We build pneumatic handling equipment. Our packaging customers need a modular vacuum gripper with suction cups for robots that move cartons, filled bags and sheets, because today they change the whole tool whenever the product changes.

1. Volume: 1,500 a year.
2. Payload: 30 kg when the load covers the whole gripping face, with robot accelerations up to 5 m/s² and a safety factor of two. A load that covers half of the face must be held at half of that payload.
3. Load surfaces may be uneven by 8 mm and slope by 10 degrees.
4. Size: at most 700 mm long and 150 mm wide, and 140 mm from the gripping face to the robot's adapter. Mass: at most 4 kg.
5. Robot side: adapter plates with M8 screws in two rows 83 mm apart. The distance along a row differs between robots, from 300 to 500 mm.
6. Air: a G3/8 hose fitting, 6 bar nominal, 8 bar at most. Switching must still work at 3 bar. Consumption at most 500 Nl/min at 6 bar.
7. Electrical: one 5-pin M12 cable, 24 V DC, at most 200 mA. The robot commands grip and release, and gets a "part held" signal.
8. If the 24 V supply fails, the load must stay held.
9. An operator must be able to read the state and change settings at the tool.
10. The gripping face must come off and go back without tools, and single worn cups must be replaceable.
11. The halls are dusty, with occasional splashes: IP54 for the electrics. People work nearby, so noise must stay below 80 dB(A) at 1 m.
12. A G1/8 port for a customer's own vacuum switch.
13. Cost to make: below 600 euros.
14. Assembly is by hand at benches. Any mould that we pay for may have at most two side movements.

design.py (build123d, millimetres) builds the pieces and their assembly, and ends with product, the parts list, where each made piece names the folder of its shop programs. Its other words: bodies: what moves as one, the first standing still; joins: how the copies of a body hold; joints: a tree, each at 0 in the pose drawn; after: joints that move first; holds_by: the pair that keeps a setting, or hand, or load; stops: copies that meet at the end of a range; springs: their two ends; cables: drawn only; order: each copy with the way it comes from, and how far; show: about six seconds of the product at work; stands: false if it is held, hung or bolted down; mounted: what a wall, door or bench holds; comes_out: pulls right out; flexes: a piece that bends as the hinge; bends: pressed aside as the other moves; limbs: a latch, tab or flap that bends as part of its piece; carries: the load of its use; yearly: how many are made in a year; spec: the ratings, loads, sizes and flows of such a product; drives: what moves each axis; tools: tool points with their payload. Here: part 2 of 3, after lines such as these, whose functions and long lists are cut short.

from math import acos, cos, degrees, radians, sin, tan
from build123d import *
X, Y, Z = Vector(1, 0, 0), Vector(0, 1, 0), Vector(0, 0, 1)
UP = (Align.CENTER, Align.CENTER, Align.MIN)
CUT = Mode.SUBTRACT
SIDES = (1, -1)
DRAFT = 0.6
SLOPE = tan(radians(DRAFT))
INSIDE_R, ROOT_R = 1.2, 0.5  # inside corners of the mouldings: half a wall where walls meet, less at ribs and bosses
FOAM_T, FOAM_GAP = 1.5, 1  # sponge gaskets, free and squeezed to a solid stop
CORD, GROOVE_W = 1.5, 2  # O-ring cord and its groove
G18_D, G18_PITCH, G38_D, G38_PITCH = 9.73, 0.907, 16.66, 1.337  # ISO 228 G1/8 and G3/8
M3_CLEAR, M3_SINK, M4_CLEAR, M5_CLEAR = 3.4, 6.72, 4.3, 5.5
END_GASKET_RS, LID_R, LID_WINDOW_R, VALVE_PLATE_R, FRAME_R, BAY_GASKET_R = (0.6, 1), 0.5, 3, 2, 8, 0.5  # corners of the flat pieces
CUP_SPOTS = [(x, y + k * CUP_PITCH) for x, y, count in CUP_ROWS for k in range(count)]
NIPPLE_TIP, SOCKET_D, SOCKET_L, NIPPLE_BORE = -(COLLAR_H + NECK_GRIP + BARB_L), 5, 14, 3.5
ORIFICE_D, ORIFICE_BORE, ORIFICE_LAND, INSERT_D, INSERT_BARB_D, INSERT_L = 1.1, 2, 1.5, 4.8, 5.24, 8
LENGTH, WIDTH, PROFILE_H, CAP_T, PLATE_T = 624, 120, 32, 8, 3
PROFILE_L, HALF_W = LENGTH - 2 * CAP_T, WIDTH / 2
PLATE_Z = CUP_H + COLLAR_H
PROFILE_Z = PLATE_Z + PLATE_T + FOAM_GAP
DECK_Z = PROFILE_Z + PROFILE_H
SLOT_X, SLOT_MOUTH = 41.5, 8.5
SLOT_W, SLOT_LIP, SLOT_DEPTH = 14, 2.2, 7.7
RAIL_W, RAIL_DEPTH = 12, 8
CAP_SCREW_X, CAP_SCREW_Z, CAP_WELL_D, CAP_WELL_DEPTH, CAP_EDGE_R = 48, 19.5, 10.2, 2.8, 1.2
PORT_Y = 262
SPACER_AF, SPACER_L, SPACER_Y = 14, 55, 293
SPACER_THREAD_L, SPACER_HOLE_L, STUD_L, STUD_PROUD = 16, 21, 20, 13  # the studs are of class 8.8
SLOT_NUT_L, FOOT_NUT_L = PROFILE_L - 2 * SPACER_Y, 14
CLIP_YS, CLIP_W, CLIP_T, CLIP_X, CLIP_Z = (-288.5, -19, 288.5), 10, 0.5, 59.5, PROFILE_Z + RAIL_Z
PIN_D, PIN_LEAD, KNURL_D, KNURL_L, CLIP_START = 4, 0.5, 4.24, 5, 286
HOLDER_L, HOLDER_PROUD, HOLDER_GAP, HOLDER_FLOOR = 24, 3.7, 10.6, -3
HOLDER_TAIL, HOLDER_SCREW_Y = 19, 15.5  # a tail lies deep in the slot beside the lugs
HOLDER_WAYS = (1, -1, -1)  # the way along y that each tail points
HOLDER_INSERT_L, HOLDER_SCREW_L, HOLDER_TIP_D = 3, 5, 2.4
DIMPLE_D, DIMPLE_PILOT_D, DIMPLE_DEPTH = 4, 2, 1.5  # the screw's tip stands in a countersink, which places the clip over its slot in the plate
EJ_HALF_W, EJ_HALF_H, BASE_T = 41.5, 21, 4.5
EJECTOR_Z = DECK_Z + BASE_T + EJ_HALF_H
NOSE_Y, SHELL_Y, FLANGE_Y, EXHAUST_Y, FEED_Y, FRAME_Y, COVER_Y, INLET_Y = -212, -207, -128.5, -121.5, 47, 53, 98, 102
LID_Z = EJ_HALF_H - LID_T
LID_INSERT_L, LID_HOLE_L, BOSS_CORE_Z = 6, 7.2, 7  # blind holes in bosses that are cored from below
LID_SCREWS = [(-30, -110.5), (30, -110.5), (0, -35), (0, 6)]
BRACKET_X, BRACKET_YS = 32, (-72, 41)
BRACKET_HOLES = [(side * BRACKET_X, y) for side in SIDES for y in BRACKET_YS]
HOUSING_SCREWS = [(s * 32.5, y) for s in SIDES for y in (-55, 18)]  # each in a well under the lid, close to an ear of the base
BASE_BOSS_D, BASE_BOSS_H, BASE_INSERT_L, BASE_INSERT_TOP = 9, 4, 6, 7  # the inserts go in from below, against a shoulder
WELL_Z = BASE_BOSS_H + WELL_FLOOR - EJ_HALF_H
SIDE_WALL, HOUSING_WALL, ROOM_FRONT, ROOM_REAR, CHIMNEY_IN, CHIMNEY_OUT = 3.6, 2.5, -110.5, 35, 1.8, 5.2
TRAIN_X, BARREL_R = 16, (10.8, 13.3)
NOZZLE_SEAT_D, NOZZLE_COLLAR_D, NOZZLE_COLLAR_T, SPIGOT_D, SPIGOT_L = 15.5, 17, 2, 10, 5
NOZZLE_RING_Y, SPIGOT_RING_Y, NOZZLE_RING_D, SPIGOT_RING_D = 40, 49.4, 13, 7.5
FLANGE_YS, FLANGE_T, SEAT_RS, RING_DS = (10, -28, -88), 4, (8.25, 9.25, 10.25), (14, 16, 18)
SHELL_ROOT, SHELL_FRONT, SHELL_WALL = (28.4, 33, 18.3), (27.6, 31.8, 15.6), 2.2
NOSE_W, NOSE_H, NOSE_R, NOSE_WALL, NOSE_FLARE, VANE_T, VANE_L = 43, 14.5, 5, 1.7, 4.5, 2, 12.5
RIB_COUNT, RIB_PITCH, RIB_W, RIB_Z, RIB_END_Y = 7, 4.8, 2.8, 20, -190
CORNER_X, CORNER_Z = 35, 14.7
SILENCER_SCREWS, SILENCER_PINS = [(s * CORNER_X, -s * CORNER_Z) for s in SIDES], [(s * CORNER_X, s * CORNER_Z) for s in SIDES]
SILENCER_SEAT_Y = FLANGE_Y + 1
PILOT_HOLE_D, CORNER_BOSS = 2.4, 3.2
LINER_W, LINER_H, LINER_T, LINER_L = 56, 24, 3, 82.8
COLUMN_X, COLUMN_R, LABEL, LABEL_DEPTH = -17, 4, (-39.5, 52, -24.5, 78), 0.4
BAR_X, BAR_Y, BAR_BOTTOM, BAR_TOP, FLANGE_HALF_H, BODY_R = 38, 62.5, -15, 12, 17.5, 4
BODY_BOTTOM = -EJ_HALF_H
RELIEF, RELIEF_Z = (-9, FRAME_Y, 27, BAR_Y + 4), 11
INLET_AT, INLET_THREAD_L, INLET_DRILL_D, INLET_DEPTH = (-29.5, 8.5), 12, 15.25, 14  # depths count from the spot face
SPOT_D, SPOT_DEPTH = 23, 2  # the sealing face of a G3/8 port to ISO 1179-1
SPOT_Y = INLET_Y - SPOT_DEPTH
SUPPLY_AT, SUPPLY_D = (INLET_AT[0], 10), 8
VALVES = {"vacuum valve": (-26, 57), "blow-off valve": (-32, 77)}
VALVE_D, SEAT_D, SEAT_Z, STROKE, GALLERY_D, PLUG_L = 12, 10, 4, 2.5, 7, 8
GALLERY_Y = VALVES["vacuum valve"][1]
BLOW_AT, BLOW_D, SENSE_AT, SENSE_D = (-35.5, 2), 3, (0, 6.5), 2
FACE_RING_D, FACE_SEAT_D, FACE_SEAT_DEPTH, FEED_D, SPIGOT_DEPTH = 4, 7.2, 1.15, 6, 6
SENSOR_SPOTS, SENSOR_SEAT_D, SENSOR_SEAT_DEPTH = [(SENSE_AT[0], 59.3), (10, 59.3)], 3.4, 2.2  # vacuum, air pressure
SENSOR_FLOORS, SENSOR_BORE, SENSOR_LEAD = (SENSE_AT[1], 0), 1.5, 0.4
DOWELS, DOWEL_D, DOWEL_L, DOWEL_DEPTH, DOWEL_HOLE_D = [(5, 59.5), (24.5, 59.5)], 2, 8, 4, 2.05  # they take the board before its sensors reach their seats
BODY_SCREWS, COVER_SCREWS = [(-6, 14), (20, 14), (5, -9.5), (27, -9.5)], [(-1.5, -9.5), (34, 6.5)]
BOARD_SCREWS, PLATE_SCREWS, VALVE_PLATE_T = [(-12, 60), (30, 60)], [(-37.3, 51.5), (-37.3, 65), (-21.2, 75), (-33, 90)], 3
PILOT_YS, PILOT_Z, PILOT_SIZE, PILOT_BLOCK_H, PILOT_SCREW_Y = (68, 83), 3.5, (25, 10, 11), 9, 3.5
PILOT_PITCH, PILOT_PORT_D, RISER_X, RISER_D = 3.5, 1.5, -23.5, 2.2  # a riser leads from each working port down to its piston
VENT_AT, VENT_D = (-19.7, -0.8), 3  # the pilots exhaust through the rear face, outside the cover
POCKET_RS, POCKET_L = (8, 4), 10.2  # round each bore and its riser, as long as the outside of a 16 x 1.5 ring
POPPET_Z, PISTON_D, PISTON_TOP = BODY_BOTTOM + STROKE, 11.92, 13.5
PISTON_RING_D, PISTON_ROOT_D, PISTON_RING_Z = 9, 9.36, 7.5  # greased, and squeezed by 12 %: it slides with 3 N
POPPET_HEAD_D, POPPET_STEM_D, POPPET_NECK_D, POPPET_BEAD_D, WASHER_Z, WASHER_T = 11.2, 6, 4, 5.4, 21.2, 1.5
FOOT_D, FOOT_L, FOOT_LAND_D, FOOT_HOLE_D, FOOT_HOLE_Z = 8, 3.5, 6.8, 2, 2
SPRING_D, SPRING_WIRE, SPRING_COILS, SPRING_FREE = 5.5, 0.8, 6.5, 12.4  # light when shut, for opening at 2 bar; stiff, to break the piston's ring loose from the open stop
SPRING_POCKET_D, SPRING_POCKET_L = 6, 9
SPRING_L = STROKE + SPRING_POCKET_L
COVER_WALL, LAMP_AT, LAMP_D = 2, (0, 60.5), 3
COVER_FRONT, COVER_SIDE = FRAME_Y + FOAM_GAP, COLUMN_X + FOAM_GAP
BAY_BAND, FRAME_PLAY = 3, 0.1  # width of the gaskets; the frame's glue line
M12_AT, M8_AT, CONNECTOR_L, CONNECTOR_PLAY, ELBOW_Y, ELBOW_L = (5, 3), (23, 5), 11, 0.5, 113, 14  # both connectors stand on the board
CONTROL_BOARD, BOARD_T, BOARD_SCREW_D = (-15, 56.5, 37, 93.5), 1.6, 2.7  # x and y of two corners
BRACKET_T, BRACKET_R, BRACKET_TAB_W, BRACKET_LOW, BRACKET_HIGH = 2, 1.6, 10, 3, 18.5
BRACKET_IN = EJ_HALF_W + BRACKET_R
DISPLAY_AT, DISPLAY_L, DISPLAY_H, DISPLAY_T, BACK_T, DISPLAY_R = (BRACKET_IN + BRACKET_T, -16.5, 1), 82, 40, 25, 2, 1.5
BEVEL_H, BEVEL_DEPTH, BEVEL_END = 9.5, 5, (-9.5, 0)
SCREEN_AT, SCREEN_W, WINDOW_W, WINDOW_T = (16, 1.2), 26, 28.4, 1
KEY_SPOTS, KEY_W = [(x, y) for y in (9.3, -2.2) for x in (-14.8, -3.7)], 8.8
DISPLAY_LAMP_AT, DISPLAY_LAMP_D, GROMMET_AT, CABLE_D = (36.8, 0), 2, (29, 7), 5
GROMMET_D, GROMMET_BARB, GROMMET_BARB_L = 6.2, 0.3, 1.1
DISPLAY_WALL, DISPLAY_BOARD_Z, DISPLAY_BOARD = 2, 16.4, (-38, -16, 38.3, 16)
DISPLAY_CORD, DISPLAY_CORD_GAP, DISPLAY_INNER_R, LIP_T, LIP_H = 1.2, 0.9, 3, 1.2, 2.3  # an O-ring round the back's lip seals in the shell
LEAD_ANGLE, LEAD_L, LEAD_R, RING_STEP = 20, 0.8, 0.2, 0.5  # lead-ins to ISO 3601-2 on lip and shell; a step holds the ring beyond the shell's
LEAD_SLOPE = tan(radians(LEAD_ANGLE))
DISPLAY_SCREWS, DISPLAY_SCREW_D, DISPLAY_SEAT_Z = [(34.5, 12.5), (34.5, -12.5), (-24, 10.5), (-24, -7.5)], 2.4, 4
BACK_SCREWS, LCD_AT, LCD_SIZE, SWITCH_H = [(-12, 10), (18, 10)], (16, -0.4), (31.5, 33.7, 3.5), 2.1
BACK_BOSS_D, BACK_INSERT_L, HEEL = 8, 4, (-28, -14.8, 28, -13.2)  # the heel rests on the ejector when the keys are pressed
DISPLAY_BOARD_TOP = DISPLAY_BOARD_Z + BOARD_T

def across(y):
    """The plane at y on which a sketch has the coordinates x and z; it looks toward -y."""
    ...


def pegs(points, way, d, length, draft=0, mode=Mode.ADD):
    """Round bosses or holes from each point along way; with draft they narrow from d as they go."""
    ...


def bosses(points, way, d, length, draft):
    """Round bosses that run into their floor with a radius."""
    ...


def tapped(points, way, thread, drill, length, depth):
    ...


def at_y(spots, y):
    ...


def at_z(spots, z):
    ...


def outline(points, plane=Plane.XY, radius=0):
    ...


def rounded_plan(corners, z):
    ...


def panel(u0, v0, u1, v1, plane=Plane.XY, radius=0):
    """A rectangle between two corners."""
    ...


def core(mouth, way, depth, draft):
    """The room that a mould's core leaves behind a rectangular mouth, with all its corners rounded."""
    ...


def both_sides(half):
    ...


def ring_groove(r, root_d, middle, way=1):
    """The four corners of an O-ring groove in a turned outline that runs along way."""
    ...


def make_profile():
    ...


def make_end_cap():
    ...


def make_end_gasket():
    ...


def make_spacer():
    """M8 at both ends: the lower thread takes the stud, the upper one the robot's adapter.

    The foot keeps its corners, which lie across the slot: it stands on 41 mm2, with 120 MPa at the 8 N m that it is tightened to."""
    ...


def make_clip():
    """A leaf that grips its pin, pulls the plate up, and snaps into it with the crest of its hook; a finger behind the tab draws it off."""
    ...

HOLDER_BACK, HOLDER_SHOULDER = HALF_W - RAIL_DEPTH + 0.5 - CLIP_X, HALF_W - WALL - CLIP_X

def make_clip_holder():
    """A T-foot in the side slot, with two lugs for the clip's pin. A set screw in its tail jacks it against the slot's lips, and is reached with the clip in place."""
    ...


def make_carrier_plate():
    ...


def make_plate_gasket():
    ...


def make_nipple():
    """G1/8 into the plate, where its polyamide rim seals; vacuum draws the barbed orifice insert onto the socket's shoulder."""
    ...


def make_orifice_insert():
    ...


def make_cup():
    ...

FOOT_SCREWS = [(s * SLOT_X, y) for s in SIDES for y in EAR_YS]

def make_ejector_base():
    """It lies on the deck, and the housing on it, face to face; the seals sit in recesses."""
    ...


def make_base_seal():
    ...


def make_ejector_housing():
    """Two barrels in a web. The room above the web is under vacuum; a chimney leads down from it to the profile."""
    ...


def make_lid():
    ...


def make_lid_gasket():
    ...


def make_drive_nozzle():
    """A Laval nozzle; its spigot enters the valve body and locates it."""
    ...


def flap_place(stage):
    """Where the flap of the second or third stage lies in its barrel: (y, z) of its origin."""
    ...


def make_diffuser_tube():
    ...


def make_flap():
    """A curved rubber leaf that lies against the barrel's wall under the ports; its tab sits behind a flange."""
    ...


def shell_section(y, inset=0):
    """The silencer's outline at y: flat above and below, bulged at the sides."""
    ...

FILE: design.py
def make_silencer():
    inside_front, tray = SHELL_Y + SHELL_WALL, FLANGE_Y + HOUSING_WALL
    with BuildPart() as silencer:
        loft([shell_section(FLANGE_Y), shell_section(SHELL_Y)], ruled=True)
        fillet(silencer.faces().sort_by(Axis.Y)[0].edges(), 0.8)
        extrude(panel(-NOSE_W / 2, -NOSE_H / 2, NOSE_W / 2, NOSE_H / 2, across(SHELL_Y), NOSE_R), SHELL_Y - NOSE_Y, taper=1)
        fillet([e for e in silencer.edges() if abs(e.center().Y - SHELL_Y) < 0.01 and abs(e.center().X) < NOSE_W / 2 + 1 and abs(e.center().Z) < NOSE_H / 2 + 1], NOSE_FLARE)
        extrude(panel(-EJ_HALF_W, -EJ_HALF_H, EJ_HALF_W, EJ_HALF_H, across(EXHAUST_Y), 0.8), EXHAUST_Y - FLANGE_Y, taper=1)
        extrude(shell_section(FLANGE_Y, -1.2), 0.8, dir=-Y)  # bead round the root
        fillet(silencer.edges(Select.NEW), ROOT_R)
        for s in SIDES:
            for k in range(RIB_COUNT):
                x, run_out = (k - (RIB_COUNT - 1) / 2) * RIB_PITCH, SHELL_ROOT[2] + (SHELL_FRONT[2] - SHELL_ROOT[2]) * (RIB_END_Y - FLANGE_Y) / (SHELL_Y - FLANGE_Y)
                loft([panel(x - RIB_W / 2, s * 15, x + RIB_W / 2, s * RIB_Z, across(FLANGE_Y)), panel(x - RIB_W / 4, s * 15, x + RIB_W / 4, s * (run_out - 0.05), across(RIB_END_Y))], ruled=True)
            extrude(outline([(s * 32.5, s * 19.5), (s * 39.8, s * 19.5), (s * 39.8, s * 10)], across(FLANGE_Y), 0.5), 0.6, dir=Y, mode=CUT)  # facets at the plain corners
        # the hollow, and the flared mouth with its vane
        with BuildPart(mode=CUT) as hollow:
            loft([shell_section(EXHAUST_Y, SHELL_WALL), shell_section(inside_front, SHELL_WALL)], ruled=True)
            fillet(hollow.faces().sort_by(Axis.Y)[0].edges(), INSIDE_R)
        add(core(panel(2 - EJ_HALF_W, 2 - EJ_HALF_H, EJ_HALF_W - 2, EJ_HALF_H - 2, across(EXHAUST_Y)), -Y, EXHAUST_Y - tray, 1), mode=CUT)
        mouth = [(NOSE_Y, 0), (SHELL_Y - 2, 0.1), (SHELL_Y, 1.1), (inside_front, 4)]
        loft([panel(NOSE_WALL - out - NOSE_W / 2, NOSE_WALL - out - NOSE_H / 2, NOSE_W / 2 - NOSE_WALL + out, NOSE_H / 2 - NOSE_WALL + out, across(y), NOSE_R - NOSE_WALL + out)
              for y, out in mouth], ruled=True, mode=CUT)
        extrude(panel(-VANE_T / 2, 0.8 - NOSE_H / 2, VANE_T / 2, NOSE_H / 2 - 0.8, across(NOSE_Y + 0.4)), VANE_L, dir=Y, taper=1)
        # ribs that guide the liner and hold the tubes in by their keys
        for s in SIDES:
            loft([panel(s * (LINER_W / 2 + 0.85), -0.7, s * 32, 0.7, across(tray)), panel(s * LINER_W / 2, -1.45, s * 31, 1.45, across(inside_front - 0.5))], ruled=True)
            for x in (TRAIN_X, -TRAIN_X):
                loft([panel(x - 0.7, s * (LINER_H / 2 + 0.85), x + 0.7, s * 17, across(tray)), panel(x - 1.45, s * LINER_H / 2, x + 1.45, s * 14.2, across(inside_front - 0.5))], ruled=True)
                extrude(panel(x - 0.7, s * (LINER_H / 2 + 0.85), x + 0.7, s * (EJ_HALF_H - 1.2), across(tray)), EXHAUST_Y - tray, dir=Y, taper=1)
        for s in SIDES:
            extrude(panel(s * (CORNER_X - 2.8), s * (2.8 - CORNER_Z), s * (CORNER_X + 2.8), s * (0.8 - EJ_HALF_H), across(tray), 1), EXHAUST_Y - tray, dir=Y, taper=1)
        pegs(at_y(SILENCER_PINS, tray), Y, 3.8, EXHAUST_Y - tray, 1)
        pegs(at_y(SILENCER_PINS, EXHAUST_Y), Y, PILOT_HOLE_D - 0.2, 3, 3)
        pegs(at_y(SILENCER_SCREWS, FLANGE_Y - 1), Y, 6.8, SILENCER_SEAT_Y - FLANGE_Y + 1, 1, CUT)
        pegs(at_y(SILENCER_SCREWS, FLANGE_Y), Y, 3.2, EXHAUST_Y - FLANGE_Y, mode=CUT)
    return silencer.part


LINER_SEAM = 0.4


def make_silencer_liner():
    with BuildPart() as liner:
        with BuildSketch():
            SlotOverall(LINER_W, LINER_H)
            SlotOverall(LINER_W - 2 * LINER_T, LINER_H - 2 * LINER_T, mode=CUT)
            with Locations((0, -LINER_H / 2)):
                Rectangle(LINER_SEAM, LINER_H, mode=CUT)
        extrude(amount=LINER_L)
    return liner.part


# ---------------------------------------------------------------- valves and control
PILOT_SCREWS = [(COLUMN_X, y + s * PILOT_SCREW_Y, PILOT_Z) for y in PILOT_YS for s in SIDES]
PILOT_PORTS = [((COLUMN_X, y, PILOT_Z + k * PILOT_PITCH), COLUMN_X - x) for y in PILOT_YS for k, x in ((1, SUPPLY_AT[0] + 1), (0, RISER_X), (-1, VENT_AT[0]))]  # mouth, depth
RISERS, RISER_L = [(RISER_X, y) for y in PILOT_YS], PILOT_Z + PILOT_PORT_D / 2 - BODY_BOTTOM
VENT_L = INLET_Y - PILOT_YS[0] + 1
BODY_PLAN = [(-EJ_HALF_W, FEED_Y), (BAR_X, FEED_Y), (BAR_X, BAR_Y), (COLUMN_X, BAR_Y), (COLUMN_X, INLET_Y), (-EJ_HALF_W, INLET_Y, COLUMN_R)]  # x, y and a corner's radius
VALVE_PLATE_EDGE = (0.2 - EJ_HALF_W, FEED_Y + 0.3, COLUMN_X - 0.2, 95)
# Tapped holes of the valve body: thread, tap drill, length of thread, depth of hole
TAP_PLATE, TAP_COVER, TAP_BOARD, TAP_PILOT = (3, 2.5, 6, 7.5), (3, 2.5, 10.5, 12), (2.5, 2.05, 5.2, 6.4), (1.6, 1.25, 3.7, 4.6)


def drilled(points, way, d, depth):
    """Holes that end in the point of a 140 degree drill."""
    pegs(points, way, d, depth, mode=CUT)
    with Locations(*[Plane(Vector(point) + way * depth, z_dir=way) for point in points]):
        Cone(d / 2, 0, d / 2 / tan(radians(70)), align=UP, mode=CUT)


def ring_pocket(valve, riser, inset=0):
    """The drop-shaped room under a valve, through which its riser reaches the piston."""
    wide, narrow = (r - inset for r in POCKET_RS)
    flank = X.rotate(Axis.Z, degrees(acos((POCKET_RS[0] - POCKET_RS[1]) / POCKET_L)))
    flanks, tip = [Vector(flank.X, s * flank.Y) for s in SIDES], X * POCKET_L
    with BuildSketch(Plane((*valve, BODY_BOTTOM), x_dir=Vector(riser) - Vector(valve), z_dir=Z)) as sketch:
        with BuildLine():
            ThreePointArc(flanks[0] * wide, -X * wide, flanks[1] * wide)
            ThreePointArc(tip + flanks[0] * narrow, tip + X * narrow, tip + flanks[1] * narrow)
            for side in flanks:
                Line(side * wide, tip + side * narrow)
        make_face()
    return sketch.sketch


def make_valve_body():
    """Air enters at the rear and stands on both seats. The vacuum valve feeds the nozzles by the gallery, the blow-off valve the vacuum room."""
    far = BAR_X + 10
    with BuildPart() as body:
        extrude(rounded_plan(BODY_PLAN, BODY_BOTTOM), EJ_HALF_H - BODY_BOTTOM, dir=Z)
        for corner, levels in (((COLUMN_X, FEED_Y), (FLANGE_HALF_H, -FLANGE_HALF_H)), ((COLUMN_X, FRAME_Y, BODY_R), (BAR_TOP, BAR_BOTTOM))):  # steps
            for s, z in zip(SIDES, levels):
                extrude(rounded_plan([corner, (far, corner[1]), (far, INLET_Y), (COLUMN_X, INLET_Y)], z), EJ_HALF_H, dir=s * Z, mode=CUT)
        extrude(panel(*RELIEF, Plane.XY.offset(RELIEF_Z), 2), BAR_TOP - RELIEF_Z, mode=CUT)
        extrude(panel(*LABEL, Plane.XY.offset(EJ_HALF_H), 2), -LABEL_DEPTH, mode=CUT)
        # G3/8 inlet, supply bore, valve bores and seats
        pegs(at_y([INLET_AT], INLET_Y), -Y, SPOT_D, SPOT_DEPTH, mode=CUT)
        tapped(at_y([INLET_AT], SPOT_Y), -Y, G38_D, INLET_DRILL_D, INLET_THREAD_L, INLET_DEPTH)
        drilled(at_y([SUPPLY_AT], INLET_Y), -Y, SUPPLY_D, INLET_Y - GALLERY_Y + SEAT_D / 2)
        pegs(at_z(VALVES.values(), BODY_BOTTOM), Z, VALVE_D, SEAT_Z - BODY_BOTTOM, mode=CUT)
        pegs(at_z(VALVES.values(), BODY_BOTTOM + FACE_SEAT_DEPTH), Z, VALVE_D + 1, 0.5, 45, CUT)
        drilled(at_z(VALVES.values(), SEAT_Z), Z, SEAT_D, SUPPLY_AT[1] - SEAT_Z)
        # gallery with its M8 x 1 plug, nozzle feeds, blow-off and sensing drillings
        tapped([(BAR_X, GALLERY_Y, 0)], -X, 8, GALLERY_D, PLUG_L + 1, BAR_X - VALVES["vacuum valve"][0])
        feeds = [(s * TRAIN_X, FEED_Y, 0) for s in SIDES]
        pegs(feeds, Y, SPIGOT_D, SPIGOT_DEPTH, mode=CUT)
        pegs(feeds, Y, SPIGOT_D + 1, 0.5, 45, CUT)
        pegs(feeds, Y, FEED_D, GALLERY_Y - FEED_Y, mode=CUT)
        pegs(at_y([BLOW_AT], FEED_Y), Y, BLOW_D, VALVES["blow-off valve"][1] - FEED_Y, mode=CUT)
        pegs(at_y([SENSE_AT], FEED_Y), Y, SENSE_D, SENSOR_SPOTS[0][1] + 1 - FEED_Y, mode=CUT)
        pegs(at_y([BLOW_AT, SENSE_AT], FEED_Y), Y, FACE_SEAT_D, FACE_SEAT_DEPTH, mode=CUT)
        pegs(at_z(SENSOR_SPOTS, RELIEF_Z), -Z, SENSOR_SEAT_D, SENSOR_SEAT_DEPTH, mode=CUT)
        pegs(at_z(SENSOR_SPOTS, RELIEF_Z), -Z, SENSOR_SEAT_D + 2 * SENSOR_LEAD, SENSOR_LEAD, 45, CUT)
        for spot, floor in zip(SENSOR_SPOTS, SENSOR_FLOORS):
            pegs(at_z([spot], RELIEF_Z), -Z, SENSOR_BORE, RELIEF_Z - floor, mode=CUT)
        # pilot air
        for mouth, depth in PILOT_PORTS:
            pegs([mouth], -X, PILOT_PORT_D, depth, mode=CUT)
        pegs(at_z(RISERS, BODY_BOTTOM), Z, RISER_D, RISER_L, mode=CUT)
        pegs(at_y([VENT_AT], INLET_Y), -Y, VENT_D, VENT_L, mode=CUT)
        for valve, riser in zip(VALVES.values(), RISERS):
            extrude(ring_pocket(valve, riser), FACE_SEAT_DEPTH, dir=Z, mode=CUT)
        # screw and dowel holes
        pegs(at_y(BODY_SCREWS, FEED_Y), Y, M3_CLEAR, FRAME_Y - FEED_Y, mode=CUT)
        pegs(at_y([spot for spot in BODY_SCREWS if spot[1] < 0], FRAME_Y), Y, 6, BAR_Y - FRAME_Y, mode=CUT)
        pegs(at_z(DOWELS, RELIEF_Z), -Z, DOWEL_D, DOWEL_DEPTH, mode=CUT)
        tapped(at_z(PLATE_SCREWS, BODY_BOTTOM), Z, *TAP_PLATE)
        tapped(at_y(COVER_SCREWS, BAR_Y), -Y, *TAP_COVER)
        tapped(at_z(BOARD_SCREWS, BAR_TOP), -Z, *TAP_BOARD)
        tapped(PILOT_SCREWS, -X, *TAP_PILOT)
    return body.part


def make_valve_plate():
    """It is screwed metal to metal under the column, and squeezes the two rings in their pockets by 23 %."""
    with BuildPart() as plate:
        extrude(panel(*VALVE_PLATE_EDGE, radius=VALVE_PLATE_R), -VALVE_PLATE_T)
        with Locations(*[Plane(point, z_dir=-Z) for point in at_z(PLATE_SCREWS, -VALVE_PLATE_T)]):
            CounterSinkHole(M3_CLEAR / 2, M3_SINK / 2, counter_sink_angle=90)
    return plate.part


POPPET_L = WASHER_Z + WASHER_T + 1.4
POPPET_FOOT = [(FOOT_LAND_D / 2, 0), (FOOT_D / 2, (FOOT_D - FOOT_LAND_D) / 2), (FOOT_D / 2, FOOT_L), (POPPET_HEAD_D / 2, FOOT_L), (PISTON_D / 2, FOOT_L + 1)]
POPPET_OUTLINE = [(PISTON_D / 2, PISTON_TOP), (POPPET_STEM_D / 2, PISTON_TOP), (POPPET_STEM_D / 2, WASHER_Z - 1.5),
                  (POPPET_HEAD_D / 2, WASHER_Z - 1.5), (POPPET_HEAD_D / 2, WASHER_Z), (POPPET_NECK_D / 2, WASHER_Z), (POPPET_NECK_D / 2, WASHER_Z + WASHER_T),
                  (POPPET_BEAD_D / 2, WASHER_Z + WASHER_T), (POPPET_BEAD_D / 2, WASHER_Z + WASHER_T + 0.4), (POPPET_NECK_D / 2 - 0.2, POPPET_L)]


def make_poppet():
    """Pilot air under the piston holds it shut against the supply on its smaller seat.

    Open, it stands on a land of 8 mm2, and a cross hole lets pilot air into the spring's pocket: 105 of the piston's 113 mm2 bear, and the spring starts it back."""
    with BuildPart() as poppet:
        revolve(outline([(0, 0), *POPPET_FOOT, *ring_groove(PISTON_D / 2, PISTON_ROOT_D, PISTON_RING_Z), *POPPET_OUTLINE, (0, POPPET_L)], Plane.XZ), Axis.Z)
        pegs([(0, 0, 0)], Z, SPRING_POCKET_D, SPRING_POCKET_L, mode=CUT)
        pegs([(0, -FOOT_D / 2, FOOT_HOLE_Z)], Y, FOOT_HOLE_D, FOOT_D, mode=CUT)
    return poppet.part


def washer(outer, bore, height):
    with BuildPart() as ring:
        with BuildSketch():
            Circle(outer / 2)
            Circle(bore / 2, mode=CUT)
        extrude(amount=height)
    return ring.part


def make_seat_washer():
    return washer(POPPET_HEAD_D, POPPET_NECK_D, WASHER_T)


def make_valve_spring():
    return washer(SPRING_D, SPRING_D - 2 * SPRING_WIRE, SPRING_L)


def make_control_frame():
    """A collar round the valve body's flange, bonded to it with sealant."""
    left, right, high = COLUMN_X + FRAME_PLAY, BAR_X + FRAME_PLAY, FLANGE_HALF_H + FRAME_PLAY
    with BuildPart() as frame:
        with BuildSketch(across(FEED_Y)):
            add(panel(-EJ_HALF_W, -EJ_HALF_H, EJ_HALF_W, EJ_HALF_H, radius=0.8))
            add([panel(-EJ_HALF_W, -EJ_HALF_H, left, EJ_HALF_H), panel(left, -high, right, high)], mode=CUT)
        extrude(amount=FEED_Y - FRAME_Y, taper=DRAFT)
    return frame.part


def open_frame(first, last, half_h):
    """The corners of a band along three sides of a rectangle; it is open at first."""
    half = [(last - BAY_BAND, half_h - BAY_BAND), (first, half_h - BAY_BAND), (first, half_h), (last, half_h)]
    return half + [(u, -v) for u, v in reversed(half)]


FRAME_GASKET_EDGE, COVER_GASKET_EDGE = open_frame(COLUMN_X, EJ_HALF_W - 0.2, EJ_HALF_H - 0.2), open_frame(COVER_FRONT, COVER_Y - 0.2, EJ_HALF_H - 0.4)


def bay_gasket(edge):
    with BuildPart() as gasket:
        extrude(outline(edge, radius=BAY_GASKET_R), FOAM_T, dir=Z)
    return gasket.part


def make_frame_gasket():
    return bay_gasket(FRAME_GASKET_EDGE)


def make_cover_gasket():
    return bay_gasket(COVER_GASKET_EDGE)


def make_control_cover():
    """Its front rim seals on the frame, and its open side on the inlet column. The two bosses stop on the bar, and pass all else by 1 mm or more."""
    depth, rear, front = COVER_Y - COVER_FRONT, COVER_Y - COVER_WALL, across(COVER_FRONT)
    with BuildPart() as cover:
        extrude(panel(-EJ_HALF_W, -EJ_HALF_H, EJ_HALF_W, EJ_HALF_H, front, 1.3), depth, dir=Y, taper=DRAFT)
        fillet(cover.faces().sort_by(Axis.Y)[-1].edges(), 0.7)
        extrude(panel(-EJ_HALF_W, -EJ_HALF_H, COVER_SIDE, EJ_HALF_H, front), depth, dir=Y, mode=CUT)
        add(core(panel(COVER_SIDE + COVER_WALL, COVER_WALL - EJ_HALF_H, EJ_HALF_W - COVER_WALL, EJ_HALF_H - COVER_WALL, front), Y, depth - COVER_WALL, DRAFT), mode=CUT)
        add(core(panel(-EJ_HALF_W, BAY_BAND - EJ_HALF_H, 0, EJ_HALF_H - BAY_BAND, front), Y, depth - BAY_BAND, DRAFT), mode=CUT)  # this rim is as wide as its gasket
        # a rib ties each boss to the nearest wall
        (x0, z0), (x1, z1) = COVER_SCREWS
        for rib in ((x0 - 0.9, 1.2 - EJ_HALF_H, x0 + 0.9, z0), (x1, z1 - 0.9, EJ_HALF_W - 1.2, z1 + 0.9)):
            extrude(panel(*rib, across(rear)), rear - BAR_Y - 1, taper=DRAFT)
            fillet(cover.edges(Select.NEW), ROOT_R)
        bosses(at_y(COVER_SCREWS, rear), -Y, 7, rear - BAR_Y, DRAFT)
        middle = (COVER_Y + BAR_Y) / 2
        pegs(at_y(COVER_SCREWS, COVER_Y), -Y, 3.2 + 2 * (COVER_Y - middle) * SLOPE, COVER_Y - middle, DRAFT, CUT)
        pegs(at_y(COVER_SCREWS, BAR_Y), Y, 3.2 + 2 * (COVER_Y - middle) * SLOPE, COVER_Y - middle, DRAFT, CUT)
        pegs(at_y([M12_AT], rear), Y, 12 + CONNECTOR_PLAY, COVER_WALL, mode=CUT)
        pegs(at_y([M8_AT], rear), Y, 10 + CONNECTOR_PLAY, COVER_WALL, mode=CUT)
        pegs(at_z([LAMP_AT], EJ_HALF_H), -Z, LAMP_D, COVER_WALL + 1, mode=CUT)
        pegs(at_z([LAMP_AT], EJ_HALF_H), -Z, LAMP_D + 2.2, 0.7, mode=CUT)
    return cover.part


def bare_board(edge, *drillings):
    with BuildPart() as board:
        extrude(panel(*edge, radius=1), BOARD_T)
        for holes, d in drillings:
            pegs(at_z(holes, 0), Z, d, BOARD_T, mode=CUT)
    return board.part


def make_control_board():
    return bare_board(CONTROL_BOARD, (BOARD_SCREWS, BOARD_SCREW_D), (DOWELS, DOWEL_HOLE_D))


# ---------------------------------------------------------------- display
BRACKET_SINKS = [(BRACKET_IN, DISPLAY_AT[1] + x, DISPLAY_AT[2] + y) for x, y in BACK_SCREWS]
BRACKET_ENDS = (BRACKET_YS[0] - BRACKET_TAB_W / 2, BRACKET_YS[1] + BRACKET_TAB_W / 2)


def bracket_web():
    with BuildSketch() as web:
        add(panel(BRACKET_ENDS[0], BRACKET_LOW, BRACKET_ENDS[1], BRACKET_HIGH))
        fillet(web.vertices().group_by(Axis.Y)[0], 5)
    return web.sketch


def make_bracket():
    top, bend_z = EJ_HALF_H + BRACKET_T, EJ_HALF_H - BRACKET_R
    with BuildPart() as bracket:
        with BuildSketch(Plane.YZ.offset(BRACKET_IN)):
            add(bracket_web())
            for y in BRACKET_YS:
                add(panel(y - BRACKET_TAB_W / 2, BRACKET_HIGH, y + BRACKET_TAB_W / 2, bend_z))
        extrude(amount=BRACKET_T, dir=X)
        for y in BRACKET_YS:
            revolve(panel(BRACKET_IN, y - BRACKET_TAB_W / 2, BRACKET_IN + BRACKET_T, y + BRACKET_TAB_W / 2, Plane.XY.offset(bend_z)), Axis((EJ_HALF_W, 0, bend_z), -Y), 90)
            extrude(panel(BRACKET_X, y - BRACKET_TAB_W / 2, EJ_HALF_W, y + BRACKET_TAB_W / 2, Plane.XY.offset(EJ_HALF_H)), BRACKET_T)
            pegs([(BRACKET_X, y, top)], -Z, BRACKET_TAB_W, BRACKET_T)
            pegs([(BRACKET_X, y, top)], -Z, M5_CLEAR, BRACKET_T, mode=CUT)
        with Locations(*[Plane(point, z_dir=-X) for point in BRACKET_SINKS]):
            CounterSinkHole(M3_CLEAR / 2, M3_SINK / 2, counter_sink_angle=90)
    return bracket.part


def display_outline(z, inset=0):
    radius = DISPLAY_INNER_R + DISPLAY_WALL - inset if inset else DISPLAY_R
    return panel(inset - DISPLAY_L / 2, inset - DISPLAY_H / 2, DISPLAY_L / 2 - inset, DISPLAY_H / 2 - inset, Plane.XY.offset(z), radius)


def display_bevel(inset):
    """The wedge that is missing under the keys; it runs out slantwise just short of the screen."""
    top, low = BEVEL_H - DISPLAY_H / 2, -DISPLAY_H / 2
    rise = BEVEL_DEPTH / BEVEL_H
    wedge = lambda x, y: outline([(y, DISPLAY_T - inset), (low - 2, DISPLAY_T - inset - (y - low + 2) * rise), (low - 2, DISPLAY_T + 1), (y, DISPLAY_T + 1)], Plane.YZ.offset(x))
    with BuildPart() as bevel:
        loft([wedge(-DISPLAY_L / 2 - 1, top), wedge(BEVEL_END[0], top), wedge(BEVEL_END[1], low - 1)], ruled=True)
    return bevel.part

def make_display_shell():
    inside = DISPLAY_T - DISPLAY_WALL
    with BuildPart() as shell:
        extrude(display_outline(BACK_T), DISPLAY_T - BACK_T, taper=DRAFT)
        fillet(shell.faces().sort_by(Axis.Z)[-1].edges(), 0.8)
        add(display_bevel(0), mode=CUT)
        with BuildPart(mode=CUT) as hollow:
            extrude(display_outline(BACK_T, DISPLAY_WALL), inside - BACK_T, taper=DRAFT)
            add(display_bevel(DISPLAY_WALL), mode=CUT)
            front = hollow.faces().filter_by(lambda face: face.normal_at().Z > 0.5)
            fillet([edge for edge in front.edges() if sum(edge in face.edges() for face in front) == 1], INSIDE_R)
        extrude(display_outline(BACK_T, DISPLAY_WALL - DISPLAY_CORD + DISPLAY_CORD_GAP), 2 * LEAD_L, taper=LEAD_ANGLE, mode=CUT)  # lead-in for the ring
        pegs(at_z(DISPLAY_SCREWS, inside + 0.3), -Z, 4.8, inside + 0.3 - DISPLAY_BOARD_TOP, 1)
        pegs(at_z(DISPLAY_SCREWS, DISPLAY_BOARD_TOP), Z, 1.75, 5.6, mode=CUT)
        with BuildSketch(Plane.XY.offset(DISPLAY_T)):
            with Locations(SCREEN_AT):
                RectangleRounded(SCREEN_W, SCREEN_W, 0.5)
            with Locations(KEY_SPOTS):
                RectangleRounded(KEY_W + 0.5, KEY_W + 0.5, 1.75)
            with Locations(DISPLAY_LAMP_AT):
                Circle(DISPLAY_LAMP_D / 2)
        extrude(amount=-DISPLAY_WALL - INSIDE_R, mode=CUT)
        with BuildSketch(Plane.XY.offset(DISPLAY_T)), Locations(SCREEN_AT):
            RectangleRounded(WINDOW_W + 0.3, WINDOW_W + 0.3, 1.1)
        extrude(amount=-WINDOW_T, mode=CUT)
        pegs(at_y([GROMMET_AT], DISPLAY_H / 2), -Y, GROMMET_D, DISPLAY_WALL + 1, mode=CUT)
    return shell.part


def make_display_back():
    lip, cup_h = DISPLAY_WALL + DISPLAY_CORD_GAP, DISPLAY_SEAT_Z + 1.5 - BACK_T
    with BuildPart() as back:
        # the lip and the screws' cups, both trimmed by the ring's lead-in, and the step under the ring
        extrude(display_outline(BACK_T, lip), LIP_H)
        chamfer(back.faces().sort_by(Axis.Z)[-1].edges(), LEAD_L * LEAD_SLOPE, LEAD_L, reference=back.faces().sort_by(Axis.Z)[-1])
        fillet(back.faces().sort_by(Axis.Z)[-1].edges(), LEAD_R)
        extrude(display_outline(BACK_T, lip + LIP_T), LIP_H, mode=CUT)
        with BuildPart():
            pegs(at_z(DISPLAY_SCREWS, BACK_T), Z, 7, cup_h, 1)
            extrude(display_outline(BACK_T, lip + 0.1 - (LIP_H - LEAD_L) * LEAD_SLOPE), cup_h, taper=LEAD_ANGLE, mode=Mode.INTERSECT)
        extrude(display_outline(BACK_T, DISPLAY_WALL + 0.1) - display_outline(BACK_T, lip), RING_STEP, dir=Z)
        extrude(display_outline(BACK_T), -BACK_T, taper=1)
        pegs(at_z(DISPLAY_SCREWS, BACK_T), Z, 5.2, DISPLAY_BOARD_Z - BACK_T, DRAFT)
        pegs(at_z(DISPLAY_SCREWS, 0), Z, 4.6, DISPLAY_SEAT_Z, 1, CUT)
        pegs(at_z(DISPLAY_SCREWS, DISPLAY_SEAT_Z), Z, 2.7, DISPLAY_BOARD_Z - DISPLAY_SEAT_Z, DRAFT, CUT)
        pegs(at_z(BACK_SCREWS, BACK_T), Z, BACK_BOSS_D, BACK_INSERT_L + 0.5, 1)
        pegs(at_z(BACK_SCREWS, 0), Z, 4.04, BACK_INSERT_L + 1, DRAFT, CUT)  # M3 inserts
        extrude(panel(*HEEL), EJ_HALF_W - 0.3 - DISPLAY_AT[0], taper=1)
    return back.part


def make_display_window():
    with BuildPart() as window:
        with BuildSketch():
            RectangleRounded(WINDOW_W, WINDOW_W, 1)
        extrude(amount=WINDOW_T)
    return window.part


KEYPAD_EDGE, KEYPAD_WEB, KEY_GAP, KEYPAD_Z = (-21.4, -9, 2.9, 16), 0.5, 0.3, DISPLAY_T - DISPLAY_WALL
KEYPAD_BRIM, KEYPAD_RIB, KEYPAD_SQUEEZE, SCREEN_PLAY = 0.4, 1, 0.4, 0.75


def make_keypad():
    """Four keys on one web of 40 Shore silicone, each with a plunger over its switch.

    A closed rim seals the web on the shell: it stands on the board, and on one side on the screen's edge, behind the bezel."""
    under, (x0, y0, x1, y1) = KEYPAD_Z - KEYPAD_WEB, KEYPAD_EDGE
    rim_h, beside_screen = under - DISPLAY_BOARD_TOP + KEYPAD_SQUEEZE, LCD_AT[0] - LCD_SIZE[0] / 2 - SCREEN_PLAY
    outer, inner = (panel(x0 + inset, y0 + inset, x1 - inset, y1 - inset, Plane.XY.offset(under), ROOT_R) for inset in (KEYPAD_BRIM, KEYPAD_BRIM + KEYPAD_RIB))
    with BuildPart() as keypad:
        # the rim, stepped over the screen
        extrude(outer, rim_h, dir=-Z, taper=1)
        extrude(inner, rim_h, dir=-Z, taper=-1, mode=CUT)
        extrude(panel(beside_screen, y0, x1, y1, Plane.XY.offset(under - rim_h)), LCD_SIZE[2], mode=CUT)
        extrude(panel(*KEYPAD_EDGE, Plane.XY.offset(under), 1), KEYPAD_WEB)
        with BuildSketch(Plane.XY.offset(KEYPAD_Z)), Locations(KEY_SPOTS):
            RectangleRounded(KEY_W, KEY_W, 1.5)
        extrude(amount=DISPLAY_WALL + 0.3, taper=2)
        pegs(at_z(KEY_SPOTS, under), -Z, 3, under - DISPLAY_BOARD_TOP - SWITCH_H - KEY_GAP, 2)
        middle = (KEY_SPOTS[0][1] + KEY_SPOTS[-1][1]) / 2
        extrude(panel(x0 + KEYPAD_RIB, middle - KEYPAD_RIB / 2, beside_screen, middle + KEYPAD_RIB / 2, Plane.XY.offset(under)), DISPLAY_BOARD_TOP - under, taper=1)
    return keypad.part


def make_display_board():
    return bare_board(DISPLAY_BOARD, (DISPLAY_SCREWS, DISPLAY_SCREW_D))


# ---------------------------------------------------------------- bought parts
HEADS = {("ISO4762", 1.6): (3, 1.6), ("ISO4762", 3): (5.5, 3), ("ISO4762", 4): (7, 4), ("ISO4762", 5): (8.5, 5), ("ISO7380", 5): (9.5, 2.75), ("ISO10642", 3): (6.72, 1.86),
         ("ISO10642", 4): (8.96, 2.48), ("ISO7045", 2.5): (5, 2.1), ("TAPPING", 2.2): (4.2, 1.8), ("TAPPING", 2.9): (5.5, 2.4)}


def hex_socket(z, af, depth):
    with BuildSketch(Plane.XY.offset(z)) as sketch:
        RegularPolygon(af / 2, 6, major_radius=False)
    extrude(sketch.sketch, -depth, mode=CUT)


def screw(kind, d, length):
    (head, high), r = HEADS[kind, d], d / 2
    tip = [(0, -length), (0.1 * d, -length), (r, 0.8 * d - length)] if kind == "TAPPING" else [(0, -length), (0.38 * d, -length), (r, 0.12 * d - length)]
    if kind == "ISO10642":
        top, crown = 0, [(r, -high), (head / 2, 0)]
    elif kind == "ISO4762":
        top, crown = high, [(r, 0), (head / 2, 0), (head / 2, 0.9 * high), (head / 2 - 0.08 * high, high)]
    else:
        top, crown = high, [(r, 0), (head / 2, 0), (head / 2, (0.15 if kind == "ISO7380" else 0.45) * high), (0.42 * head, 0.62 * high), (0.26 * head, high)]
    with BuildPart() as bolt:
        revolve(outline([*tip, *crown, (0, top)], Plane.XZ), Axis.Z)
        if kind in ("ISO7045", "TAPPING"):
            with Locations((0, 0, top)):
                Box(0.45 * head, 0.12 * head, 1.2 * high, mode=CUT)
                Box(0.12 * head, 0.45 * head, 1.2 * high, mode=CUT)
        else:
            hex_socket(top, (0.8 if kind == "ISO4762" else 0.62) * d, 0.55 * high)
    return bolt.part


def set_screw(d, length):
    with BuildPart() as grub:
        revolve(outline([(0, -length), (0.4 * d, -length), (d / 2, 0.1 * d - length), (d / 2, 0), (0, 0)], Plane.XZ), Axis.Z)
        hex_socket(0, d / 2, 0.39 * length)
    return grub.part


def stud(d, length):
    with BuildPart() as rod:
        pegs([(0, 0, 0)], -Z, d, length)
        chamfer(rod.edges().sort_by(Axis.Z)[0], 0.6)
    return rod.part


def dowel(d, length):
    with BuildPart() as pin:
        Cylinder(d / 2, length, align=UP)
        chamfer(pin.edges().filter_by(GeomType.CIRCLE), d / 10)
    return pin.part


def threaded_insert(d, length):
    with BuildPart() as insert:
        pegs([(0, 0, 0)], -Z, d + 1, length)
        pegs([(0, 0, 0)], -Z, d, length, mode=CUT)
    return insert.part


def hinge_pin():
    """The knurl is at the end that goes in last; the clip grips the smooth middle."""
    with BuildPart() as pin:
        Cylinder(PIN_D / 2, HOLDER_L, align=UP)
        chamfer(pin.edges().filter_by(GeomType.CIRCLE), 0.4)
        with BuildSketch(Plane.XY.offset(HOLDER_L - KNURL_L - 0.5)), PolarLocations(KNURL_D / 2 - 0.4, 12):
            RegularPolygon(0.4, 4)
        extrude(amount=KNURL_L)
    return pin.part


def o_ring(bore, cord=CORD):
    with BuildPart() as ring:
        Torus((bore + cord) / 2, cord / 2)
    return ring.part


def laid_ring(shape, cord=CORD):
    """A round ring, as it lies along the outline of shape."""
    path = shape.wire()
    with BuildPart() as ring:
        with BuildSketch(Plane(path @ 0, z_dir=path % 0)):
            Circle(cord / 2)
        sweep(path=path)
    return ring.part


def slot_nut(d, length):
    with BuildPart() as nut:
        extrude(outline(both_sides([(SLOT_W / 2 - 0.3, 0.3 - SLOT_DEPTH), (SLOT_W / 2 - 0.3, -SLOT_LIP), (SLOT_MOUTH / 2 - 0.1, -SLOT_LIP), (SLOT_MOUTH / 2 - 0.1, -0.5)]), Plane.XZ),
                length / 2, both=True)
        pegs([(0, 0, 0)], -Z, d, SLOT_DEPTH, mode=CUT)
    return nut.part


def port_plug():
    with BuildPart() as plug:
        revolve(outline([(0, -6), (G18_D / 2, -6), (G18_D / 2, 0), (7, 0), (7, 1.4), (6.2, 2.2), (0, 2.2)], Plane.XZ), Axis.Z)
        hex_socket(2.2, 5, 4)
    return plug.part


def inlet_screen():
    with BuildPart() as screen:
        with BuildSketch():
            Circle(INLET_DRILL_D / 2 + 0.04)
            with GridLocations(2.4, 2.4, 4, 4):
                Rectangle(2, 2, mode=CUT)
        extrude(amount=1.5)
    return screen.part


def pilot_valve():
    """Its origin lies in the working port, between supply and exhaust; the coil points along -y."""
    length, width, height = PILOT_SIZE
    with BuildPart() as valve:
        extrude(panel(-width / 2, -width / 2, width / 2, width / 2, radius=0.5), PILOT_BLOCK_H)
        extrude(panel(-width / 2, width / 2 - length, width / 2, -width / 2, radius=1), height)
        pegs([(s * PILOT_SCREW_Y, 0, 0) for s in SIDES], Z, 1.8, height, mode=CUT)
        pegs([(0, k * PILOT_PITCH, 0) for k in (-1, 0, 1)], Z, PILOT_PORT_D, 2, mode=CUT)
    return valve.part


def pressure_sensor():
    with BuildPart() as sensor:
        Box(3.3, 3.3, 0.8, align=UP)
        revolve(outline([(0, 0.8), (1.5, 0.8), (1.5, 1.4), (1.1, 1.4), (1.1, 2.4), (1.5, 2.4), (1.5, 2.75), (0, 2.75)], Plane.XZ), Axis.Z)
    return sensor.part


def board_connector(thread, flange, proud, bore, rise, pins):
    """An angled connector, soldered to a board that lies at y = -rise; its flange seals under z = 0."""
    with BuildPart() as connector:
        pegs([(0, 0, 0)], Z, thread, proud)
        chamfer(connector.edges().sort_by(Axis.Z)[-1], 0.6)
        pegs([(0, 0, 0)], -Z, flange, 3)
        extrude(panel(-thread / 2, -rise, thread / 2, thread / 2, Plane.XY.offset(-3), 0.5), 3 - CONNECTOR_L)
        pegs([(0, 0, proud)], -Z, bore, 5.5, mode=CUT)
        if pins:
            pegs([(0, 0, proud - 5.5)] + [(a * 1.77, b * 1.77, proud - 5.5) for a in SIDES for b in SIDES], Z, 1, 4.5)
    return connector.part


def panel_nut(thread, af):
    with BuildPart() as nut:
        with BuildSketch():
            RegularPolygon(af / 2, 6, major_radius=False)
            Circle(thread / 2, mode=CUT)
        extrude(amount=2.5)
    return nut.part


M8_PROUD, M12_PROUD = 6, 14
ELBOW_Z = ELBOW_Y - (COVER_Y - COVER_WALL + M8_PROUD)


def cable_plug():
    """An angled M8 plug with its bend relief; its origin lies on the socket's face, and the cable leaves along +x."""
    with BuildPart() as plug:
        pegs([(0, 0, 0)], -Z, 8, 5)
        pegs([(0, 0, 0)], Z, 10, ELBOW_Z + 5)
        pegs([(0, 0, ELBOW_Z)], X, 9, ELBOW_L, 6)
    return plug.part


def light_pipe(d, length, head=0):
    with BuildPart() as pipe:
        pegs([(0, 0, 0)], -Z, d - 0.1, length)
        if head:
            pegs([(0, 0, 0)], Z, head, 0.7)
    return pipe.part


def grommet():
    """Its origin lies in the outer face of the wall."""
    with BuildPart() as bush:
        revolve(outline([(CABLE_D / 2, 0.6), (3.8, 0.6), (3.8, 0), (GROMMET_D / 2, 0), (GROMMET_D / 2, -DISPLAY_WALL), (GROMMET_D / 2 + GROMMET_BARB, -DISPLAY_WALL),
                         (CABLE_D / 2 + 0.2, -DISPLAY_WALL - GROMMET_BARB_L), (CABLE_D / 2, -DISPLAY_WALL - GROMMET_BARB_L)], Plane.XZ), Axis.Z)
    return bush.part


def screen_module():
    with BuildPart() as module:
        Box(*LCD_SIZE, align=UP)
    return module.part


# ---------------------------------------------------------------- assembly
EJECTOR = Location((0, 0, EJECTOR_Z))
DISPLAY = EJECTOR * Location(Plane(DISPLAY_AT, x_dir=Y, z_dir=X))
ENDS = [Location((0, -PROFILE_L / 2, PROFILE_Z)), Location((0, PROFILE_L / 2, PROFILE_Z), (0, 0, 180))]
CLIPS = [Location((s * CLIP_X, y, CLIP_Z), (0, 0, 90 - 90 * s)) for s in SIDES for y in CLIP_YS]
HOLDERS = [Location(Plane((s * CLIP_X, y, CLIP_Z), x_dir=s * X, z_dir=s * way * Z)) for s in SIDES for y, way in zip(CLIP_YS, HOLDER_WAYS)]
HOLDER_SCREW_TOP = HALF_W - RAIL_DEPTH - CLIP_X - (DIMPLE_D - HOLDER_TIP_D) / 2 + HOLDER_SCREW_L
SPACERS = [(s * SLOT_X, end * SPACER_Y) for end in (-1, 1) for s in SIDES]
TRAINS = [EJECTOR * Location((s * TRAIN_X, 0, 0)) for s in SIDES]
POPPETS = [EJECTOR * Location((*spot, POPPET_Z)) for spot in VALVES.values()]
VALVE_RINGS = [EJECTOR * Location((*valve, FACE_SEAT_DEPTH / 2), (0, 0, X.get_signed_angle(Vector(riser) - Vector(valve), Z))) for valve, riser in zip(VALVES.values(), RISERS)]
GROMMET_Y = DISPLAY_H / 2 - (GROMMET_AT[1] - BACK_T) * SLOPE


def facing(points, way, frame=EJECTOR):
    """Places at the points of a frame, with a part's z along way."""
    return [frame * Location(Plane(point, x_dir=Y if abs(way.X) else X, z_dir=way)) for point in points]


def copies(places, part):
    return [place * part for place in places]


if __name__ == "__main__":
    WORLD, rear_wall = Location(), COVER_Y - COVER_WALL
    assembly = Compound(children=[
        Location((0, 0, PROFILE_Z)) * make_profile(),  # Profile-1
        *copies([end * Location((0, FOAM_T - FOAM_GAP, 0), (90, 0, 0)) for end in ENDS], make_end_gasket()),  # End gasket
        *copies(ENDS, make_end_cap()),  # End cap
        *copies([p for end in ENDS for p in facing([(s * CAP_SCREW_X, CAP_WELL_DEPTH - CAP_T, CAP_SCREW_Z) for s in SIDES], -Y, end)], screw("ISO7380", 5, 16)),  # Cap screw
        Location((0, PORT_Y, DECK_Z)) * washer(15, 9.8, 1),  # Port seal-1
        Location((0, PORT_Y, DECK_Z + 1)) * port_plug(),  # Port plug-1
        *copies(facing(at_z(SPACERS, DECK_Z), Z, WORLD), slot_nut(8, SLOT_NUT_L)),  # Slot nut
        *copies(facing(at_z(SPACERS, DECK_Z + STUD_PROUD), Z, WORLD), stud(8, STUD_L)),  # Stud
        *copies(facing(at_z(SPACERS, DECK_Z), Z, WORLD), make_spacer()),  # Spacer
        *copies(HOLDERS, make_clip_holder()),  # Clip holder
        *copies([p for holder in HOLDERS for p in facing([(HOLDER_BACK, HOLDER_SCREW_Y, 0)], -X, holder)], threaded_insert(3, HOLDER_INSERT_L)),  # Holder insert
        *copies([p for holder in HOLDERS for p in facing([(HOLDER_SCREW_TOP, HOLDER_SCREW_Y, 0)], X, holder)], set_screw(3, HOLDER_SCREW_L)),  # Holder screw
        *copies([p for holder in HOLDERS for p in facing([(0, HOLDER_L / 2, 0)], -Y, holder)], hinge_pin()),  # Clip pin
        *copies(CLIPS, make_clip()),  # Clip
        Location((0, 0, PLATE_Z)) * make_carrier_plate(),  # Carrier plate-1
        Location((0, 0, PLATE_Z + PLATE_T)) * make_plate_gasket(),  # Plate gasket-1
        *copies(facing(at_z(CUP_SPOTS, PLATE_Z), Z, WORLD), make_nipple()),  # Nipple
        *copies(facing(at_z(CUP_SPOTS, PLATE_Z + NIPPLE_TIP + SOCKET_L - INSERT_L), Z, WORLD), make_orifice_insert()),  # Orifice insert
        *copies(facing(at_z(CUP_SPOTS, 0), Z, WORLD), make_cup()),  # Cup
        *copies(facing(at_z(FOOT_SCREWS, DECK_Z), Z, WORLD), slot_nut(4, FOOT_NUT_L)),  # Foot nut
        Location((0, 0, DECK_Z)) * make_ejector_base(),  # Ejector base-1
        *copies(facing(at_z(HOUSING_SCREWS, DECK_Z + BASE_INSERT_TOP), Z, WORLD), threaded_insert(4, BASE_INSERT_L)),  # Base insert
        *copies([Location((0, 0, DECK_Z + z)) for z in (FOAM_GAP - FOAM_T, BASE_T - FOAM_GAP)], make_base_seal()),  # Base seal
        *copies(facing(at_z(FOOT_SCREWS, DECK_Z + BASE_T - 0.1), Z, WORLD), screw("ISO10642", 4, 10)),  # Foot screw
        EJECTOR * make_ejector_housing(),  # Ejector housing-1
        *copies(facing(at_z(BRACKET_HOLES, LID_Z), Z), threaded_insert(5, LID_INSERT_L)),  # Bracket insert
        *copies(facing(at_z(LID_SCREWS, LID_Z), Z), threaded_insert(3, LID_INSERT_L)),  # Lid insert
        *copies(facing(at_z(HOUSING_SCREWS, WELL_Z), Z), screw("ISO4762", 4, 10)),  # Housing screw
        *copies(facing(at_y(BODY_SCREWS, FEED_Y), Y), threaded_insert(3, 6)),  # Valve insert
        *copies(TRAINS, make_diffuser_tube()),  # Diffuser tube
        *copies([p for train in TRAINS for p in facing([(0, FLANGE_YS[0], 0)], Y, train)], o_ring(RING_DS[0])),  # First ring
        *copies([p for train in TRAINS for p in facing([(0, FLANGE_YS[1], 0)], Y, train)], o_ring(RING_DS[1])),  # Second ring
        *copies([p for train in TRAINS for p in facing([(0, FLANGE_YS[2], 0)], Y, train)], o_ring(RING_DS[2])),  # Third ring
        *copies([train * Location((0, *flap_place(stage))) for train in TRAINS for stage in (0, 1)], make_flap()),  # Flap
        *copies(TRAINS, make_drive_nozzle()),  # Drive nozzle
        *copies([p for train in TRAINS for p in facing([(0, NOZZLE_RING_Y, 0)], Y, train)], o_ring(NOZZLE_RING_D)),  # Nozzle ring
        *copies([p for train in TRAINS for p in facing([(0, SPIGOT_RING_Y, 0)], Y, train)], o_ring(SPIGOT_RING_D)),  # Spigot ring
        EJECTOR * make_silencer(),  # Silencer-1
        EJECTOR * Location((0, EXHAUST_Y - 0.3, 0), (90, 0, 0)) * make_silencer_liner(),  # Silencer liner-1
        *copies(facing(at_y(SILENCER_SCREWS, SILENCER_SEAT_Y), -Y), screw("TAPPING", 2.9, 13)),  # Silencer screw
        EJECTOR * Location((0, 0, LID_Z - FOAM_T)) * make_lid_gasket(),  # Lid gasket-1
        EJECTOR * Location((0, 0, LID_Z)) * make_lid(),  # Lid-1
        *copies(facing(at_z(LID_SCREWS, EJ_HALF_H), Z), screw("ISO10642", 3, 8)),  # Lid screw
        EJECTOR * make_valve_body(),  # Valve body-1
        *copies(facing(at_y([INLET_AT], SPOT_Y - INLET_DEPTH), Y), inlet_screen()),  # Inlet screen
        *copies(facing([(BAR_X - 0.2, GALLERY_Y, 0)], X), set_screw(8, PLUG_L)),  # Gallery plug
        *copies(POPPETS, make_poppet()),  # Poppet
        *copies([poppet * Location((0, 0, PISTON_RING_Z)) for poppet in POPPETS], o_ring(PISTON_RING_D)),  # Piston ring
        *copies([poppet * Location((0, 0, WASHER_Z)) for poppet in POPPETS], make_seat_washer()),  # Seat washer
        *copies([poppet * Location((0, 0, -STROKE)) for poppet in POPPETS], make_valve_spring()),  # Valve spring
        *copies(VALVE_RINGS, laid_ring(ring_pocket((0, 0), (1, 0), CORD / 2))),  # Valve ring
        EJECTOR * Location((0, 0, BODY_BOTTOM)) * make_valve_plate(),  # Valve plate-1
        *copies(facing(at_z(PLATE_SCREWS, BODY_BOTTOM - VALVE_PLATE_T), -Z), screw("ISO10642", 3, 8)),  # Valve plate screw
        *copies(facing(at_y([BLOW_AT, SENSE_AT], FEED_Y + FACE_SEAT_DEPTH / 2), Y), o_ring(FACE_RING_D)),  # Face ring
        *copies(facing(at_y(BODY_SCREWS, FRAME_Y), Y), screw("ISO4762", 3, 12)),  # Valve body screw
        *copies(facing([(COLUMN_X, PILOT_YS[0], PILOT_Z)], X), pilot_valve()),  # Vacuum pilot
        *copies(facing([(COLUMN_X, PILOT_YS[1], PILOT_Z)], X), pilot_valve()),  # Pilot valve
        *copies(facing([(x + PILOT_BLOCK_H, y, z) for x, y, z in PILOT_SCREWS], X), screw("ISO4762", 1.6, 12)),  # Pilot screw
        *copies(facing(at_z(DOWELS, RELIEF_Z - DOWEL_DEPTH), Z), dowel(DOWEL_D, DOWEL_L)),  # Board dowel
        EJECTOR * Location((0, 0, BAR_TOP)) * make_control_board(),  # Control board-1
        *copies(facing(at_z(SENSOR_SPOTS[:1], BAR_TOP), -Z), pressure_sensor()),  # Vacuum sensor
        *copies(facing(at_z(SENSOR_SPOTS[1:], BAR_TOP), -Z), pressure_sensor()),  # Pressure sensor
        *copies(facing(at_z(SENSOR_SPOTS, BAR_TOP - 1.9), Z), o_ring(2.2, 0.8)),  # Sensor ring
        *copies(facing(at_z(BOARD_SCREWS, BAR_TOP + BOARD_T), Z), screw("ISO7045", 2.5, 6)),  # Board screw
        EJECTOR * make_control_frame(),  # Control frame-1
        EJECTOR * Location(across(FRAME_Y + FOAM_T)) * make_frame_gasket(),  # Frame gasket-1
        EJECTOR * make_control_cover(),  # Control cover-1
        EJECTOR * Location(Plane.YZ.offset(COVER_SIDE - FOAM_T)) * make_cover_gasket(),  # Cover gasket-1
        *copies(facing(at_z([LAMP_AT], EJ_HALF_H - 0.7), Z), light_pipe(LAMP_D, 3.3, LAMP_D + 2)),  # Status lens
        *copies(facing(at_y([M12_AT], rear_wall), Y), board_connector(12, 16, M12_PROUD, 9.6, BAR_TOP - M12_AT[1], True)),  # Supply plug
        *copies(facing(at_y([M12_AT], COVER_Y), Y), panel_nut(12, 15)),  # Supply plug nut
        *copies(facing(at_y([M8_AT], rear_wall), Y), board_connector(10, 13, M8_PROUD, 8, BAR_TOP - M8_AT[1], False)),  # Display socket
        *copies(facing(at_y([M8_AT], COVER_Y), Y), panel_nut(10, 13)),  # Display socket nut
        *copies(facing(at_y(COVER_SCREWS, COVER_Y), Y), screw("ISO4762", 3, 45)),  # Cover screw
        *copies(facing(at_y([M8_AT], rear_wall + M8_PROUD), Y), cable_plug()),  # Cable plug
        EJECTOR * make_bracket(),  # Bracket-1
        *copies(facing([(BRACKET_X, y, EJ_HALF_H + BRACKET_T) for y in BRACKET_YS], Z), screw("ISO4762", 5, 10)),  # Bracket screw
        DISPLAY * make_display_back(),  # Display back-1
        *copies(facing(at_z(BACK_SCREWS, 0), -Z, DISPLAY), threaded_insert(3, BACK_INSERT_L)),  # Back insert
        *copies(facing(BRACKET_SINKS, -X), screw("ISO10642", 3, 6)),  # Back screw
        DISPLAY * laid_ring(display_outline(BACK_T + RING_STEP + DISPLAY_CORD / 2, DISPLAY_WALL + DISPLAY_CORD_GAP / 2), DISPLAY_CORD),  # Display seal-1
        DISPLAY * make_display_shell(),  # Display shell-1
        DISPLAY * Location((*SCREEN_AT, DISPLAY_T - WINDOW_T)) * make_display_window(),  # Display window-1
        DISPLAY * make_keypad(),  # Keypad-1
        DISPLAY * Location((0, 0, DISPLAY_BOARD_Z)) * make_display_board(),  # Display board-1
        DISPLAY * Location((*LCD_AT, DISPLAY_BOARD_TOP)) * screen_module(),  # Screen-1
        DISPLAY * Location((*DISPLAY_LAMP_AT, DISPLAY_T + 0.2)) * light_pipe(DISPLAY_LAMP_D, 5.5),  # Display lens-1
        *copies(facing(at_y([GROMMET_AT], GROMMET_Y), Y, DISPLAY), grommet()),  # Grommet
        *copies(facing(at_z(DISPLAY_SCREWS, DISPLAY_SEAT_Z), -Z, DISPLAY), screw("TAPPING", 2.2, 19)),  # Display screw
    ])


def named(piece, *numbers):
    return [f"{piece}-{k}" for k in numbers]


def every(piece, count):
    return named(piece, *range(1, count + 1))


def made(name, material, finish, **more):
    return {name: {"folder": name.lower().replace(" ", "_"), "material": material, "finish": finish, **more}}


def bought(name, what, **more):
    return {name: {"bought": what, **more}}


def thread(male, d, pitch, start, end):
    return {"male": male, "d": d, "pitch": pitch, "from": list(start), "to": list(end)}


def on_z(male, d, pitch, start, end):
    return [thread(male, d, pitch, (0, 0, start), (0, 0, end))]
